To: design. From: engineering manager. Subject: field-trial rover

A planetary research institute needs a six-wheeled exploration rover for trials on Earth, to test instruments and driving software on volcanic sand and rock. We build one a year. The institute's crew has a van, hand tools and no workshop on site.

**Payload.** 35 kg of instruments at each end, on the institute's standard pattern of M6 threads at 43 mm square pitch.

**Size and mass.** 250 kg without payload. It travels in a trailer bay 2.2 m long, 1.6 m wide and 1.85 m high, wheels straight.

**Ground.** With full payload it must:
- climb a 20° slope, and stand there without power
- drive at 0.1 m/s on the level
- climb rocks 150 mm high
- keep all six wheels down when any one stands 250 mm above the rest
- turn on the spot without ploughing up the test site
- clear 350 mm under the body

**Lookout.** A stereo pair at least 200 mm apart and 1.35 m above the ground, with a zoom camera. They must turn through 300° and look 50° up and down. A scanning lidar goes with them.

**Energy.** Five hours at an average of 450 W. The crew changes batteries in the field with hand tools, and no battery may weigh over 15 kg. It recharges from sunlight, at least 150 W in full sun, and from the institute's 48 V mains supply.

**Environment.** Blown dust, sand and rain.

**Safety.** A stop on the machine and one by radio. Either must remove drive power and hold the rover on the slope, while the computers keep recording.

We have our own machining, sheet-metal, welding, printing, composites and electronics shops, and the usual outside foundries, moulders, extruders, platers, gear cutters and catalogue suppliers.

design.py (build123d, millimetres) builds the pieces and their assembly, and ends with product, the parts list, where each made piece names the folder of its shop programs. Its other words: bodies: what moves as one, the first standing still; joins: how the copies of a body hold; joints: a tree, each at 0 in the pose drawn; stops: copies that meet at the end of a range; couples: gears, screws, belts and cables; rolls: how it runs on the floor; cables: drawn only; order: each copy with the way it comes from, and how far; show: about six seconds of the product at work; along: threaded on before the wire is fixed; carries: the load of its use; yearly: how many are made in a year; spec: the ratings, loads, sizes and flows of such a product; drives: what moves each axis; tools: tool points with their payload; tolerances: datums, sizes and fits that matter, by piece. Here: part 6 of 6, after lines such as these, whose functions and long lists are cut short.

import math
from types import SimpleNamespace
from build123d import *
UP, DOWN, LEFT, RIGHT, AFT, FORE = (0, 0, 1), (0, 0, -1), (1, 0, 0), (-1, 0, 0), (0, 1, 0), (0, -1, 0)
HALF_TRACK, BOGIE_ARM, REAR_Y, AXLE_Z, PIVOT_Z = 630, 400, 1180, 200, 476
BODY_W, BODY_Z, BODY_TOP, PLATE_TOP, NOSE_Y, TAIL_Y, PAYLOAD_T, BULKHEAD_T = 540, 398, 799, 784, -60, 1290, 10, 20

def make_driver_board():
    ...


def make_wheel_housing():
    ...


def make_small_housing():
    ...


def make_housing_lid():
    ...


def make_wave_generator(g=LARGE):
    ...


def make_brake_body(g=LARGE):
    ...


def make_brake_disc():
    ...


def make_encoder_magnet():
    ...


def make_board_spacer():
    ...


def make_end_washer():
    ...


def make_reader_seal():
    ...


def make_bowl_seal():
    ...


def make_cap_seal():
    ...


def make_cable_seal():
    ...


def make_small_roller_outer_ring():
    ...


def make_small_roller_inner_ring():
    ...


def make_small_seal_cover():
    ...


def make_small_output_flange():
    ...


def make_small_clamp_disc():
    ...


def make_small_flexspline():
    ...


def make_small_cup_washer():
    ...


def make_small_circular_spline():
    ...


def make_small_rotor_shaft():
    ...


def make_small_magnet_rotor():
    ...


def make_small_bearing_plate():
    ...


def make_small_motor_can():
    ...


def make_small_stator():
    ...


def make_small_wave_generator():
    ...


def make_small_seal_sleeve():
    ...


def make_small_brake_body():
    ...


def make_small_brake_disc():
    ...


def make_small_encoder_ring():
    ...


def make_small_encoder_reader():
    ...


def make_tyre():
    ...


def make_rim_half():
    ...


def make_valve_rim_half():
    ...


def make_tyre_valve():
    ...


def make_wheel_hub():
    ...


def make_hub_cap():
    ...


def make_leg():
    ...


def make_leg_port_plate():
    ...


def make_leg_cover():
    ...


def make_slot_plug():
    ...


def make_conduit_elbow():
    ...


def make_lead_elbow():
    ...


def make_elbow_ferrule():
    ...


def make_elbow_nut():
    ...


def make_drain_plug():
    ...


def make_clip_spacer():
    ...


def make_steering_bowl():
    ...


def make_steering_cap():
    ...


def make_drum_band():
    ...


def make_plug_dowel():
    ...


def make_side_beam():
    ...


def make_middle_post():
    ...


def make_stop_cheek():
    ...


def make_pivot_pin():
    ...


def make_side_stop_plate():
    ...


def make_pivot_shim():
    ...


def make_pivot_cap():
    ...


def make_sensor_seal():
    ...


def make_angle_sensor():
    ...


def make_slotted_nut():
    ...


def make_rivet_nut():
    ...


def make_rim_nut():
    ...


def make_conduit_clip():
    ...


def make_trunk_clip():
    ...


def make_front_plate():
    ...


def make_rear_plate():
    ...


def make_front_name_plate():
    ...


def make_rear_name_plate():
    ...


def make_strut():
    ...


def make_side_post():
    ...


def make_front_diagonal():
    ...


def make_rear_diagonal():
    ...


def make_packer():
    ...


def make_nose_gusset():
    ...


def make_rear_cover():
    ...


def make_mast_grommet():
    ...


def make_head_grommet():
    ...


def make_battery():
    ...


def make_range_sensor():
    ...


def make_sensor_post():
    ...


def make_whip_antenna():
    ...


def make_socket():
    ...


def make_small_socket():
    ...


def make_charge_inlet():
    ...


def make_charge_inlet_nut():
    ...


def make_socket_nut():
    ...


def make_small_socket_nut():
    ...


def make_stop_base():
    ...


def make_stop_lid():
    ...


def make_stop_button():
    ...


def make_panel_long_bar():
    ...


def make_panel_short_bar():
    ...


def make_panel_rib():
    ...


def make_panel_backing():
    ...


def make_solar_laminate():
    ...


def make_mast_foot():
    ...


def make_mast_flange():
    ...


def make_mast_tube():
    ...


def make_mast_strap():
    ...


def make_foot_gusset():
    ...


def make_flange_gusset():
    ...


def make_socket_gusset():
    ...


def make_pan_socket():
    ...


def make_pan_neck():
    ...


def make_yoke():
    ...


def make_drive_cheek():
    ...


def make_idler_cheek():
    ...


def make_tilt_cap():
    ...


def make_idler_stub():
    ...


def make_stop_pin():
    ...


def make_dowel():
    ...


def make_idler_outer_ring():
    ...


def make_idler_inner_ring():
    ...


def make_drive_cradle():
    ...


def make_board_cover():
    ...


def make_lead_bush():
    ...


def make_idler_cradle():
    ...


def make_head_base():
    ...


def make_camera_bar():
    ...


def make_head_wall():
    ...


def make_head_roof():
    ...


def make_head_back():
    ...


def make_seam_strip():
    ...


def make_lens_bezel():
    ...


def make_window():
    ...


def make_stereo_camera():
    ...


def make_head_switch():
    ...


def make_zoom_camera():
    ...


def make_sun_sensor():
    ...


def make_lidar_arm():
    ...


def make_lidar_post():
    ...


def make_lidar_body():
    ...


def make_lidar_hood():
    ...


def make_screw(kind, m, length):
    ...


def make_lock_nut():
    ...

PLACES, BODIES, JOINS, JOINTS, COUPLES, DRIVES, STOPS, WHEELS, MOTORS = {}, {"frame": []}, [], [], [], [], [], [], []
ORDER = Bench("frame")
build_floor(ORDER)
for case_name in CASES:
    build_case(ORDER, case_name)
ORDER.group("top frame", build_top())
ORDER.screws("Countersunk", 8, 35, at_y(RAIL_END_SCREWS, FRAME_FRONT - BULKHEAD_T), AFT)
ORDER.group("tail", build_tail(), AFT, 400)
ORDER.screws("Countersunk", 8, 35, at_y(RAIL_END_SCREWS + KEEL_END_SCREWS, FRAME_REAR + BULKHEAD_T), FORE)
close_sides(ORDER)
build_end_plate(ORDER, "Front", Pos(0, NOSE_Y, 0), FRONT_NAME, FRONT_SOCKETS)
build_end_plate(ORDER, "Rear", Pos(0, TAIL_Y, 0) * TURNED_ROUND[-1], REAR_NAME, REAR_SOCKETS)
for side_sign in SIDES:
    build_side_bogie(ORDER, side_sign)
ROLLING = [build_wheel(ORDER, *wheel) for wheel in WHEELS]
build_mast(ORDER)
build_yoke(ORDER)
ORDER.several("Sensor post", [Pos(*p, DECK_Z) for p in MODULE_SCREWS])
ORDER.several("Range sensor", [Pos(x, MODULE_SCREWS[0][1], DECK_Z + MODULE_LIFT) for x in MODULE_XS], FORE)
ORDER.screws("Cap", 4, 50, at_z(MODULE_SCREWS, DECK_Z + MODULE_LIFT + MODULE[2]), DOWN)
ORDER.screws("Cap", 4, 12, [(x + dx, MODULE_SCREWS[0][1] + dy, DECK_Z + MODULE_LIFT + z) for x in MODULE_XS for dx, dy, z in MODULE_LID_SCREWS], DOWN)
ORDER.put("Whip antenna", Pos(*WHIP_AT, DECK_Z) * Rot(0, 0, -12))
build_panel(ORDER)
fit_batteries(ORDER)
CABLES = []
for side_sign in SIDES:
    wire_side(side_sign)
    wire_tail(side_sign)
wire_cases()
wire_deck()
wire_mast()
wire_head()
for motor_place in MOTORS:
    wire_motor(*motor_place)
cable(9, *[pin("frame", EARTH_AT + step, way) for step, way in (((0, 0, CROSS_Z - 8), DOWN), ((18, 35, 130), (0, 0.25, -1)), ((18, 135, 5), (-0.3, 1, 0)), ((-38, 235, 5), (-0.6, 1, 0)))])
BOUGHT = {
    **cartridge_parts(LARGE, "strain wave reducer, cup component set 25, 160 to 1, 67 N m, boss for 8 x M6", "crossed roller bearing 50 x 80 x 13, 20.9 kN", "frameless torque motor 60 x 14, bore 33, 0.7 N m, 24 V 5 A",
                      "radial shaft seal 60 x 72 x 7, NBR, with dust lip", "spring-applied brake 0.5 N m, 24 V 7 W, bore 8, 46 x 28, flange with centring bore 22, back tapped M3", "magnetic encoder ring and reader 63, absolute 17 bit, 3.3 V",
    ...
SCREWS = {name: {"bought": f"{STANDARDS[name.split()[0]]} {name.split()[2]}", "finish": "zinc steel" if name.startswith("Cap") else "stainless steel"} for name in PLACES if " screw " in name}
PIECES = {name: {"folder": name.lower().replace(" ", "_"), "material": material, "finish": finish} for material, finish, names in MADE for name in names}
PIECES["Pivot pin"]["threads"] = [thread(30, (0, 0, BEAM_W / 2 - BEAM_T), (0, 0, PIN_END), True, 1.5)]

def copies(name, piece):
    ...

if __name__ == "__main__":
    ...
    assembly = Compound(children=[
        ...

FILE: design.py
        *copies("Wave generator", make_wave_generator()),  # Wave generator
        *copies("End washer", make_end_washer()),  # End washer
        *copies("Steering bowl", make_steering_bowl()),  # Steering bowl
        *copies("Bowl seal", make_bowl_seal()),  # Bowl seal
        *copies("Cable seal", make_cable_seal()),  # Cable seal
        *copies("Brake body", make_brake_body()),  # Brake body
        *copies("Brake disc", make_brake_disc()),  # Brake disc
        *copies("Encoder magnet", make_encoder_magnet()),  # Encoder magnet
        *copies("Board spacer", make_board_spacer()),  # Board spacer
        *copies("Driver board", make_driver_board()),  # Driver board
        *copies("Steering cap", make_steering_cap()),  # Steering cap
        *copies("Cap seal", make_cap_seal()),  # Cap seal
        *copies("Drum band", make_drum_band()),  # Drum band
        *copies("Leg", make_leg()),  # Leg
        *copies("Drain plug", make_drain_plug()),  # Drain plug
        *copies("Leg port plate", make_leg_port_plate()),  # Leg port plate
        *copies("Conduit elbow", make_conduit_elbow()),  # Conduit elbow
        *copies("Elbow nut", make_elbow_nut()),  # Elbow nut
        *copies("Lead elbow", make_lead_elbow()),  # Lead elbow
        *copies("Elbow ferrule", make_elbow_ferrule()),  # Elbow ferrule
        *copies("Clip spacer", make_clip_spacer()),  # Clip spacer
        *copies("Conduit clip", make_conduit_clip()),  # Conduit clip
        *copies("Leg cover", make_leg_cover()),  # Leg cover
        *copies("Slot plug", make_slot_plug()),  # Slot plug
        *copies("Wheel housing", make_wheel_housing()),  # Wheel housing
        *copies("Housing lid", make_housing_lid()),  # Housing lid
        *copies("Plug dowel", make_plug_dowel()),  # Plug dowel
        *copies("Rivet nut", make_rivet_nut()),  # Rivet nut
        *copies("Pivot shim", make_pivot_shim()),  # Pivot shim
        *copies("Pivot pin", make_pivot_pin()),  # Pivot pin
        *copies("Slotted nut", make_slotted_nut()),  # Slotted nut
        *copies("Pivot cap", make_pivot_cap()),  # Pivot cap
        *copies("Angle sensor", make_angle_sensor()),  # Angle sensor
        *copies("Sensor seal", make_sensor_seal()),  # Sensor seal
        *copies("Nose gusset", make_nose_gusset()),  # Nose gusset
        *copies("Packer", make_packer()),  # Packer
        *copies("Side post", make_side_post()),  # Side post
        *copies("Front diagonal", make_front_diagonal()),  # Front diagonal
        *copies("Lock nut", make_lock_nut()),  # Lock nut
        *copies("Strut", make_strut()),  # Strut
        *copies("Rear diagonal", make_rear_diagonal()),  # Rear diagonal
        *copies("Front plate", make_front_plate()),  # Front plate
        *copies("Front name plate", make_front_name_plate()),  # Front name plate
        *copies("Socket", make_socket()),  # Socket
        *copies("Socket nut", make_socket_nut()),  # Socket nut
        *copies("Small socket", make_small_socket()),  # Small socket
        *copies("Small socket nut", make_small_socket_nut()),  # Small socket nut
        *copies("Rear plate", make_rear_plate()),  # Rear plate
        *copies("Rear name plate", make_rear_name_plate()),  # Rear name plate
        *copies("Charge inlet", make_charge_inlet()),  # Charge inlet
        *copies("Charge inlet nut", make_charge_inlet_nut()),  # Charge inlet nut
        *copies("Stop base", make_stop_base()),  # Stop base
        *copies("Stop lid", make_stop_lid()),  # Stop lid
        *copies("Stop button", make_stop_button()),  # Stop button
        *copies("Side beam", make_side_beam()),  # Side beam
        *copies("Stop cheek", make_stop_cheek()),  # Stop cheek
        *copies("Middle post", make_middle_post()),  # Middle post
        *copies("Side stop plate", make_side_stop_plate()),  # Side stop plate
        *copies("Wheel hub", make_wheel_hub()),  # Wheel hub
        *copies("Hub cap", make_hub_cap()),  # Hub cap
        *copies("Tyre", make_tyre()),  # Tyre
        *copies("Rim half", make_rim_half()),  # Rim half
        *copies("Valve rim half", make_valve_rim_half()),  # Valve rim half
        *copies("Rim nut", make_rim_nut()),  # Rim nut
        *copies("Tyre valve", make_tyre_valve()),  # Tyre valve
        *copies("Mast foot", make_mast_foot()),  # Mast foot
        *copies("Mast tube", make_mast_tube()),  # Mast tube
        *copies("Mast flange", make_mast_flange()),  # Mast flange
        *copies("Foot gusset", make_foot_gusset()),  # Foot gusset
        *copies("Flange gusset", make_flange_gusset()),  # Flange gusset
        *copies("Mast grommet", make_mast_grommet()),  # Mast grommet
        *copies("Mast strap", make_mast_strap()),  # Mast strap
        *copies("Pan socket", make_pan_socket()),  # Pan socket
        *copies("Socket gusset", make_socket_gusset()),  # Socket gusset
        *copies("Small housing", make_small_housing()),  # Small housing
        *copies("Small roller outer ring", make_small_roller_outer_ring()),  # Small roller outer ring
        *copies("Small roller inner ring", make_small_roller_inner_ring()),  # Small roller inner ring
        *copies("Small seal cover", make_small_seal_cover()),  # Small seal cover
        *copies("Small output flange", make_small_output_flange()),  # Small output flange
        *copies("Small seal sleeve", make_small_seal_sleeve()),  # Small seal sleeve
        *copies("Small clamp disc", make_small_clamp_disc()),  # Small clamp disc
        *copies("Small encoder ring", make_small_encoder_ring()),  # Small encoder ring
        *copies("Small encoder reader", make_small_encoder_reader()),  # Small encoder reader
        *copies("Small flexspline", make_small_flexspline()),  # Small flexspline
        *copies("Small cup washer", make_small_cup_washer()),  # Small cup washer
        *copies("Small circular spline", make_small_circular_spline()),  # Small circular spline
        *copies("Small rotor shaft", make_small_rotor_shaft()),  # Small rotor shaft
        *copies("Small magnet rotor", make_small_magnet_rotor()),  # Small magnet rotor
        *copies("Small bearing plate", make_small_bearing_plate()),  # Small bearing plate
        *copies("Small motor can", make_small_motor_can()),  # Small motor can
        *copies("Small stator", make_small_stator()),  # Small stator
        *copies("Small wave generator", make_small_wave_generator()),  # Small wave generator
        *copies("Small brake body", make_small_brake_body()),  # Small brake body
        *copies("Small brake disc", make_small_brake_disc()),  # Small brake disc
        *copies("Reader seal", make_reader_seal()),  # Reader seal
        *copies("Yoke", make_yoke()),  # Yoke
        *copies("Dowel", make_dowel()),  # Dowel
        *copies("Trunk clip", make_trunk_clip()),  # Trunk clip
        *copies("Lidar post", make_lidar_post()),  # Lidar post
        *copies("Lidar arm", make_lidar_arm()),  # Lidar arm
        *copies("Lidar body", make_lidar_body()),  # Lidar body
        *copies("Lidar hood", make_lidar_hood()),  # Lidar hood
        *copies("Pan neck", make_pan_neck()),  # Pan neck
        *copies("Drive cheek", make_drive_cheek()),  # Drive cheek
        *copies("Head base", make_head_base()),  # Head base
        *copies("Head grommet", make_head_grommet()),  # Head grommet
        *copies("Drive cradle", make_drive_cradle()),  # Drive cradle
        *copies("Idler cradle", make_idler_cradle()),  # Idler cradle
        *copies("Camera bar", make_camera_bar()),  # Camera bar
        *copies("Stereo camera", make_stereo_camera()),  # Stereo camera
        *copies("Head switch", make_head_switch()),  # Head switch
        *copies("Idler stub", make_idler_stub()),  # Idler stub
        *copies("Stop pin", make_stop_pin()),  # Stop pin
        *copies("Idler outer ring", make_idler_outer_ring()),  # Idler outer ring
        *copies("Idler inner ring", make_idler_inner_ring()),  # Idler inner ring
        *copies("Board cover", make_board_cover()),  # Board cover
        *copies("Lead bush", make_lead_bush()),  # Lead bush
        *copies("Zoom camera", make_zoom_camera()),  # Zoom camera
        *copies("Head wall", make_head_wall()),  # Head wall
        *copies("Head back", make_head_back()),  # Head back
        *copies("Head roof", make_head_roof()),  # Head roof
        *copies("Lens bezel", make_lens_bezel()),  # Lens bezel
        *copies("Window", make_window()),  # Window
        *copies("Sun sensor", make_sun_sensor()),  # Sun sensor
        *copies("Seam strip", make_seam_strip()),  # Seam strip
        *copies("Tilt cap", make_tilt_cap()),  # Tilt cap
        *copies("Idler cheek", make_idler_cheek()),  # Idler cheek
        *copies("Sensor post", make_sensor_post()),  # Sensor post
        *copies("Range sensor", make_range_sensor()),  # Range sensor
        *copies("Whip antenna", make_whip_antenna()),  # Whip antenna
        *copies("Panel long bar", make_panel_long_bar()),  # Panel long bar
        *copies("Panel short bar", make_panel_short_bar()),  # Panel short bar
        *copies("Panel rib", make_panel_rib()),  # Panel rib
        *copies("Panel backing", make_panel_backing()),  # Panel backing
        *copies("Solar laminate", make_solar_laminate()),  # Solar laminate
        *copies("Battery", make_battery()),  # Battery
        *copies("Rear cover", make_rear_cover()),  # Rear cover
        *copies("Button screw M3x6", make_screw("Button", 3, 6)),  # Button screw M3x6
        *copies("Button screw M3x8", make_screw("Button", 3, 8)),  # Button screw M3x8
        *copies("Button screw M3x10", make_screw("Button", 3, 10)),  # Button screw M3x10
        *copies("Button screw M4x8", make_screw("Button", 4, 8)),  # Button screw M4x8
        *copies("Button screw M4x10", make_screw("Button", 4, 10)),  # Button screw M4x10
        *copies("Button screw M4x12", make_screw("Button", 4, 12)),  # Button screw M4x12
        *copies("Button screw M5x10", make_screw("Button", 5, 10)),  # Button screw M5x10
        *copies("Button screw M5x12", make_screw("Button", 5, 12)),  # Button screw M5x12
        *copies("Button screw M5x16", make_screw("Button", 5, 16)),  # Button screw M5x16
        *copies("Button screw M6x12", make_screw("Button", 6, 12)),  # Button screw M6x12
        *copies("Button screw M6x16", make_screw("Button", 6, 16)),  # Button screw M6x16
        *copies("Button screw M6x20", make_screw("Button", 6, 20)),  # Button screw M6x20
        *copies("Button screw M6x25", make_screw("Button", 6, 25)),  # Button screw M6x25
        *copies("Button screw M6x30", make_screw("Button", 6, 30)),  # Button screw M6x30
        *copies("Button screw M6x40", make_screw("Button", 6, 40)),  # Button screw M6x40
        *copies("Button screw M8x20", make_screw("Button", 8, 20)),  # Button screw M8x20
        *copies("Button screw M8x35", make_screw("Button", 8, 35)),  # Button screw M8x35
        *copies("Cap screw M2x6", make_screw("Cap", 2, 6)),  # Cap screw M2x6
        *copies("Cap screw M3x6", make_screw("Cap", 3, 6)),  # Cap screw M3x6
        *copies("Cap screw M3x12", make_screw("Cap", 3, 12)),  # Cap screw M3x12
        *copies("Cap screw M3x16", make_screw("Cap", 3, 16)),  # Cap screw M3x16
        *copies("Cap screw M3x20", make_screw("Cap", 3, 20)),  # Cap screw M3x20
        *copies("Cap screw M3x25", make_screw("Cap", 3, 25)),  # Cap screw M3x25
        *copies("Cap screw M3x30", make_screw("Cap", 3, 30)),  # Cap screw M3x30
        *copies("Cap screw M4x12", make_screw("Cap", 4, 12)),  # Cap screw M4x12
        *copies("Cap screw M4x16", make_screw("Cap", 4, 16)),  # Cap screw M4x16
        *copies("Cap screw M4x20", make_screw("Cap", 4, 20)),  # Cap screw M4x20
        *copies("Cap screw M4x25", make_screw("Cap", 4, 25)),  # Cap screw M4x25
        *copies("Cap screw M4x30", make_screw("Cap", 4, 30)),  # Cap screw M4x30
        *copies("Cap screw M4x50", make_screw("Cap", 4, 50)),  # Cap screw M4x50
        *copies("Cap screw M4x55", make_screw("Cap", 4, 55)),  # Cap screw M4x55
        *copies("Cap screw M5x16", make_screw("Cap", 5, 16)),  # Cap screw M5x16
        *copies("Cap screw M5x20", make_screw("Cap", 5, 20)),  # Cap screw M5x20
        *copies("Cap screw M5x50", make_screw("Cap", 5, 50)),  # Cap screw M5x50
        *copies("Cap screw M6x20", make_screw("Cap", 6, 20)),  # Cap screw M6x20
        *copies("Cap screw M6x25", make_screw("Cap", 6, 25)),  # Cap screw M6x25
        *copies("Cap screw M6x30", make_screw("Cap", 6, 30)),  # Cap screw M6x30
        *copies("Cap screw M6x35", make_screw("Cap", 6, 35)),  # Cap screw M6x35
        *copies("Cap screw M6x60", make_screw("Cap", 6, 60)),  # Cap screw M6x60
        *copies("Cap screw M8x20", make_screw("Cap", 8, 20)),  # Cap screw M8x20
        *copies("Cap screw M8x35", make_screw("Cap", 8, 35)),  # Cap screw M8x35
        *copies("Countersunk screw M3x8", make_screw("Countersunk", 3, 8)),  # Countersunk screw M3x8
        *copies("Countersunk screw M3x16", make_screw("Countersunk", 3, 16)),  # Countersunk screw M3x16
        *copies("Countersunk screw M3x25", make_screw("Countersunk", 3, 25)),  # Countersunk screw M3x25
        *copies("Countersunk screw M4x12", make_screw("Countersunk", 4, 12)),  # Countersunk screw M4x12
        *copies("Countersunk screw M4x25", make_screw("Countersunk", 4, 25)),  # Countersunk screw M4x25
        *copies("Countersunk screw M5x16", make_screw("Countersunk", 5, 16)),  # Countersunk screw M5x16
        *copies("Countersunk screw M6x20", make_screw("Countersunk", 6, 20)),  # Countersunk screw M6x20
        *copies("Countersunk screw M6x25", make_screw("Countersunk", 6, 25)),  # Countersunk screw M6x25
        *copies("Countersunk screw M6x30", make_screw("Countersunk", 6, 30)),  # Countersunk screw M6x30
        *copies("Countersunk screw M6x35", make_screw("Countersunk", 6, 35)),  # Countersunk screw M6x35
        *copies("Countersunk screw M8x25", make_screw("Countersunk", 8, 25)),  # Countersunk screw M8x25
        *copies("Countersunk screw M8x35", make_screw("Countersunk", 8, 35)),  # Countersunk screw M8x35
    ])

SPOT_TURN = round(math.degrees(math.atan((REAR_Y - BOGIE_ARM) / HALF_TRACK)))
CORNERS = {"front left": -1, "front right": 1, "rear left": 1, "rear right": -1}
product = {
    "name": "Mars Exploration Science Rover",
    "yearly": 1,
    "pieces": {**PIECES, **BOUGHT, **SCREWS},
    "bodies": BODIES,
    "joins": JOINS,
    # these dowel holes are reamed through both pieces, clamped as they will stand
    "tolerances": {"together": [["Head base", "Drive cradle"], ["Head base", "Idler cradle"], ["Side beam", "Steering housing"], ["Side beam", "Middle post"], ["Rear beam", "Steering housing"]]},
    "joints": JOINTS,
    "stops": STOPS,
    "couples": COUPLES,
    "drives": DRIVES,
    "tools": [{"on": "Front plate-1", "at": [0, NOSE_Y, 560], "payload_kg": 35}, {"on": "Rear plate-1", "at": [0, TAIL_Y, 560], "payload_kg": 35}],
    "rolls": {"along": list(FORE), "wheels": ROLLING},
    # Rails
    #   battery   25.9 V, 60 A steady, 100 A for 3 s: two packs in parallel, each behind its own 80 A fuse and isolator, 16 mm2 cables to the power board; nothing else feeds it, so with both keys out the rover is dead
    #   charging  29.4 V, 2 x 10 A: the laminate (30 V, 7 A) or a 48 V mains supply at the rear plate's inlet, whose plug fits no outlet, charge controller, each pack's own fused socket; it works with the keys out
    #   motors    25.9 V, 31 A steady, 72 A for 3 s, and the payloads: battery through the contactor; a 10 A fuse for each wheel, each steering and each of the three payload sockets, 3 A each for pan and tilt
    #   run       25.9 V, 3.1 A: battery, a 5 A fuse, the safety relay's second contact; it alone feeds all twelve brake coils and enables the gate drivers
    #   service   25.9 V, 13 A: battery; a fuse each for computer, motion controller, inertial unit, converter, deck units and each pivot sensor
    #   sensors   12 V, 12 A: the converter gives each range sensor, each belly camera, the lidar and the head's switch a port of its own, with network, limited to 2 A; three more ports are the payloads' network sockets
    #   deck      the radio passes the service rail on to video server and switch; the switch feeds the router over its network cable; the whip is the radio's antenna
    #   12 V for the gates and 3.3 V, 0.25 A, for the logic: two step-down converters on each driver board
    # Each of the twelve motors is soldered to the driver board behind it (three half bridges, 5 A steady, 13 A for 3 s), whose chip reads the rotor's magnet; each brake hangs between run and the board's transistor
    #   a drive's lead   two cores of 0.5 mm2 and two contacts for each pole (13 A), and run, ground and a CAN pair
    #   six wheels       3.3 A each, 12 A for 3 s: power board, lead, conduit, elbow, down the leg
    #   four steerings   2 A each, 11 A for 3 s: power board, lead, through the beam and the drum's wall; the output encoder has its own plug on the driver board
    #   pan and tilt     1.3 A each, 3 A for 3 s, cores of 0.25 mm2: a lead up the mast tube, and one in the trunk behind its two slack loops; output encoders likewise
    # CAN: four buses at 250 kbit/s (left side, right side, rear, mast), each with its pivot sensor and ended on the power board, and one lead from there to the motion controller's four ports
    # The trunk holds the tilt drive's lead, the lidar's, and that of the head's switch, which feeds stereo cameras, zoom camera and sun sensor;  inertial unit: lead to the motion controller, and that to the computer
    # Stop: the button's two closed contacts, the radio's stop receiver and the motion controller's watchdog each have a lead to the safety relay. It opens the contactor's coil circuit and the run rail,
    #   so the bridges are off, the payload sockets lose their supply and the brakes set whatever the motors generate or the programs do, and it stays open until the operator resets it through the motion controller
    "cables": CABLES,
    "order": list(ORDER),
    "carries": [{"on": ["Front plate-1"], "newtons": 350}, {"on": ["Rear plate-1"], "newtons": 350}],
    "spec": {"grams": 250000, "size": [1420, 1990, 1610], "volts": 25.9, "watts": 450, "run_hours": 5},
    "show": [
        {"move": {"roll": 500, "tilt": 30}, "seconds": 1.5},
        {"move": {"pan": 100, "tilt": -30, **{name + " steering": k * SPOT_TURN for name, k in CORNERS.items()}}, "seconds": 1.5},
        {"move": {"pan": -90, "tilt": 35, **{name + " steering": -k * 45 for name, k in CORNERS.items()}}, "seconds": 1.5},
        {"move": {"pan": 0, "tilt": 0, **{name + " steering": 0 for name in CORNERS}}, "seconds": 1},
        {"move": {"roll": 0}, "seconds": 1},
    ],
}
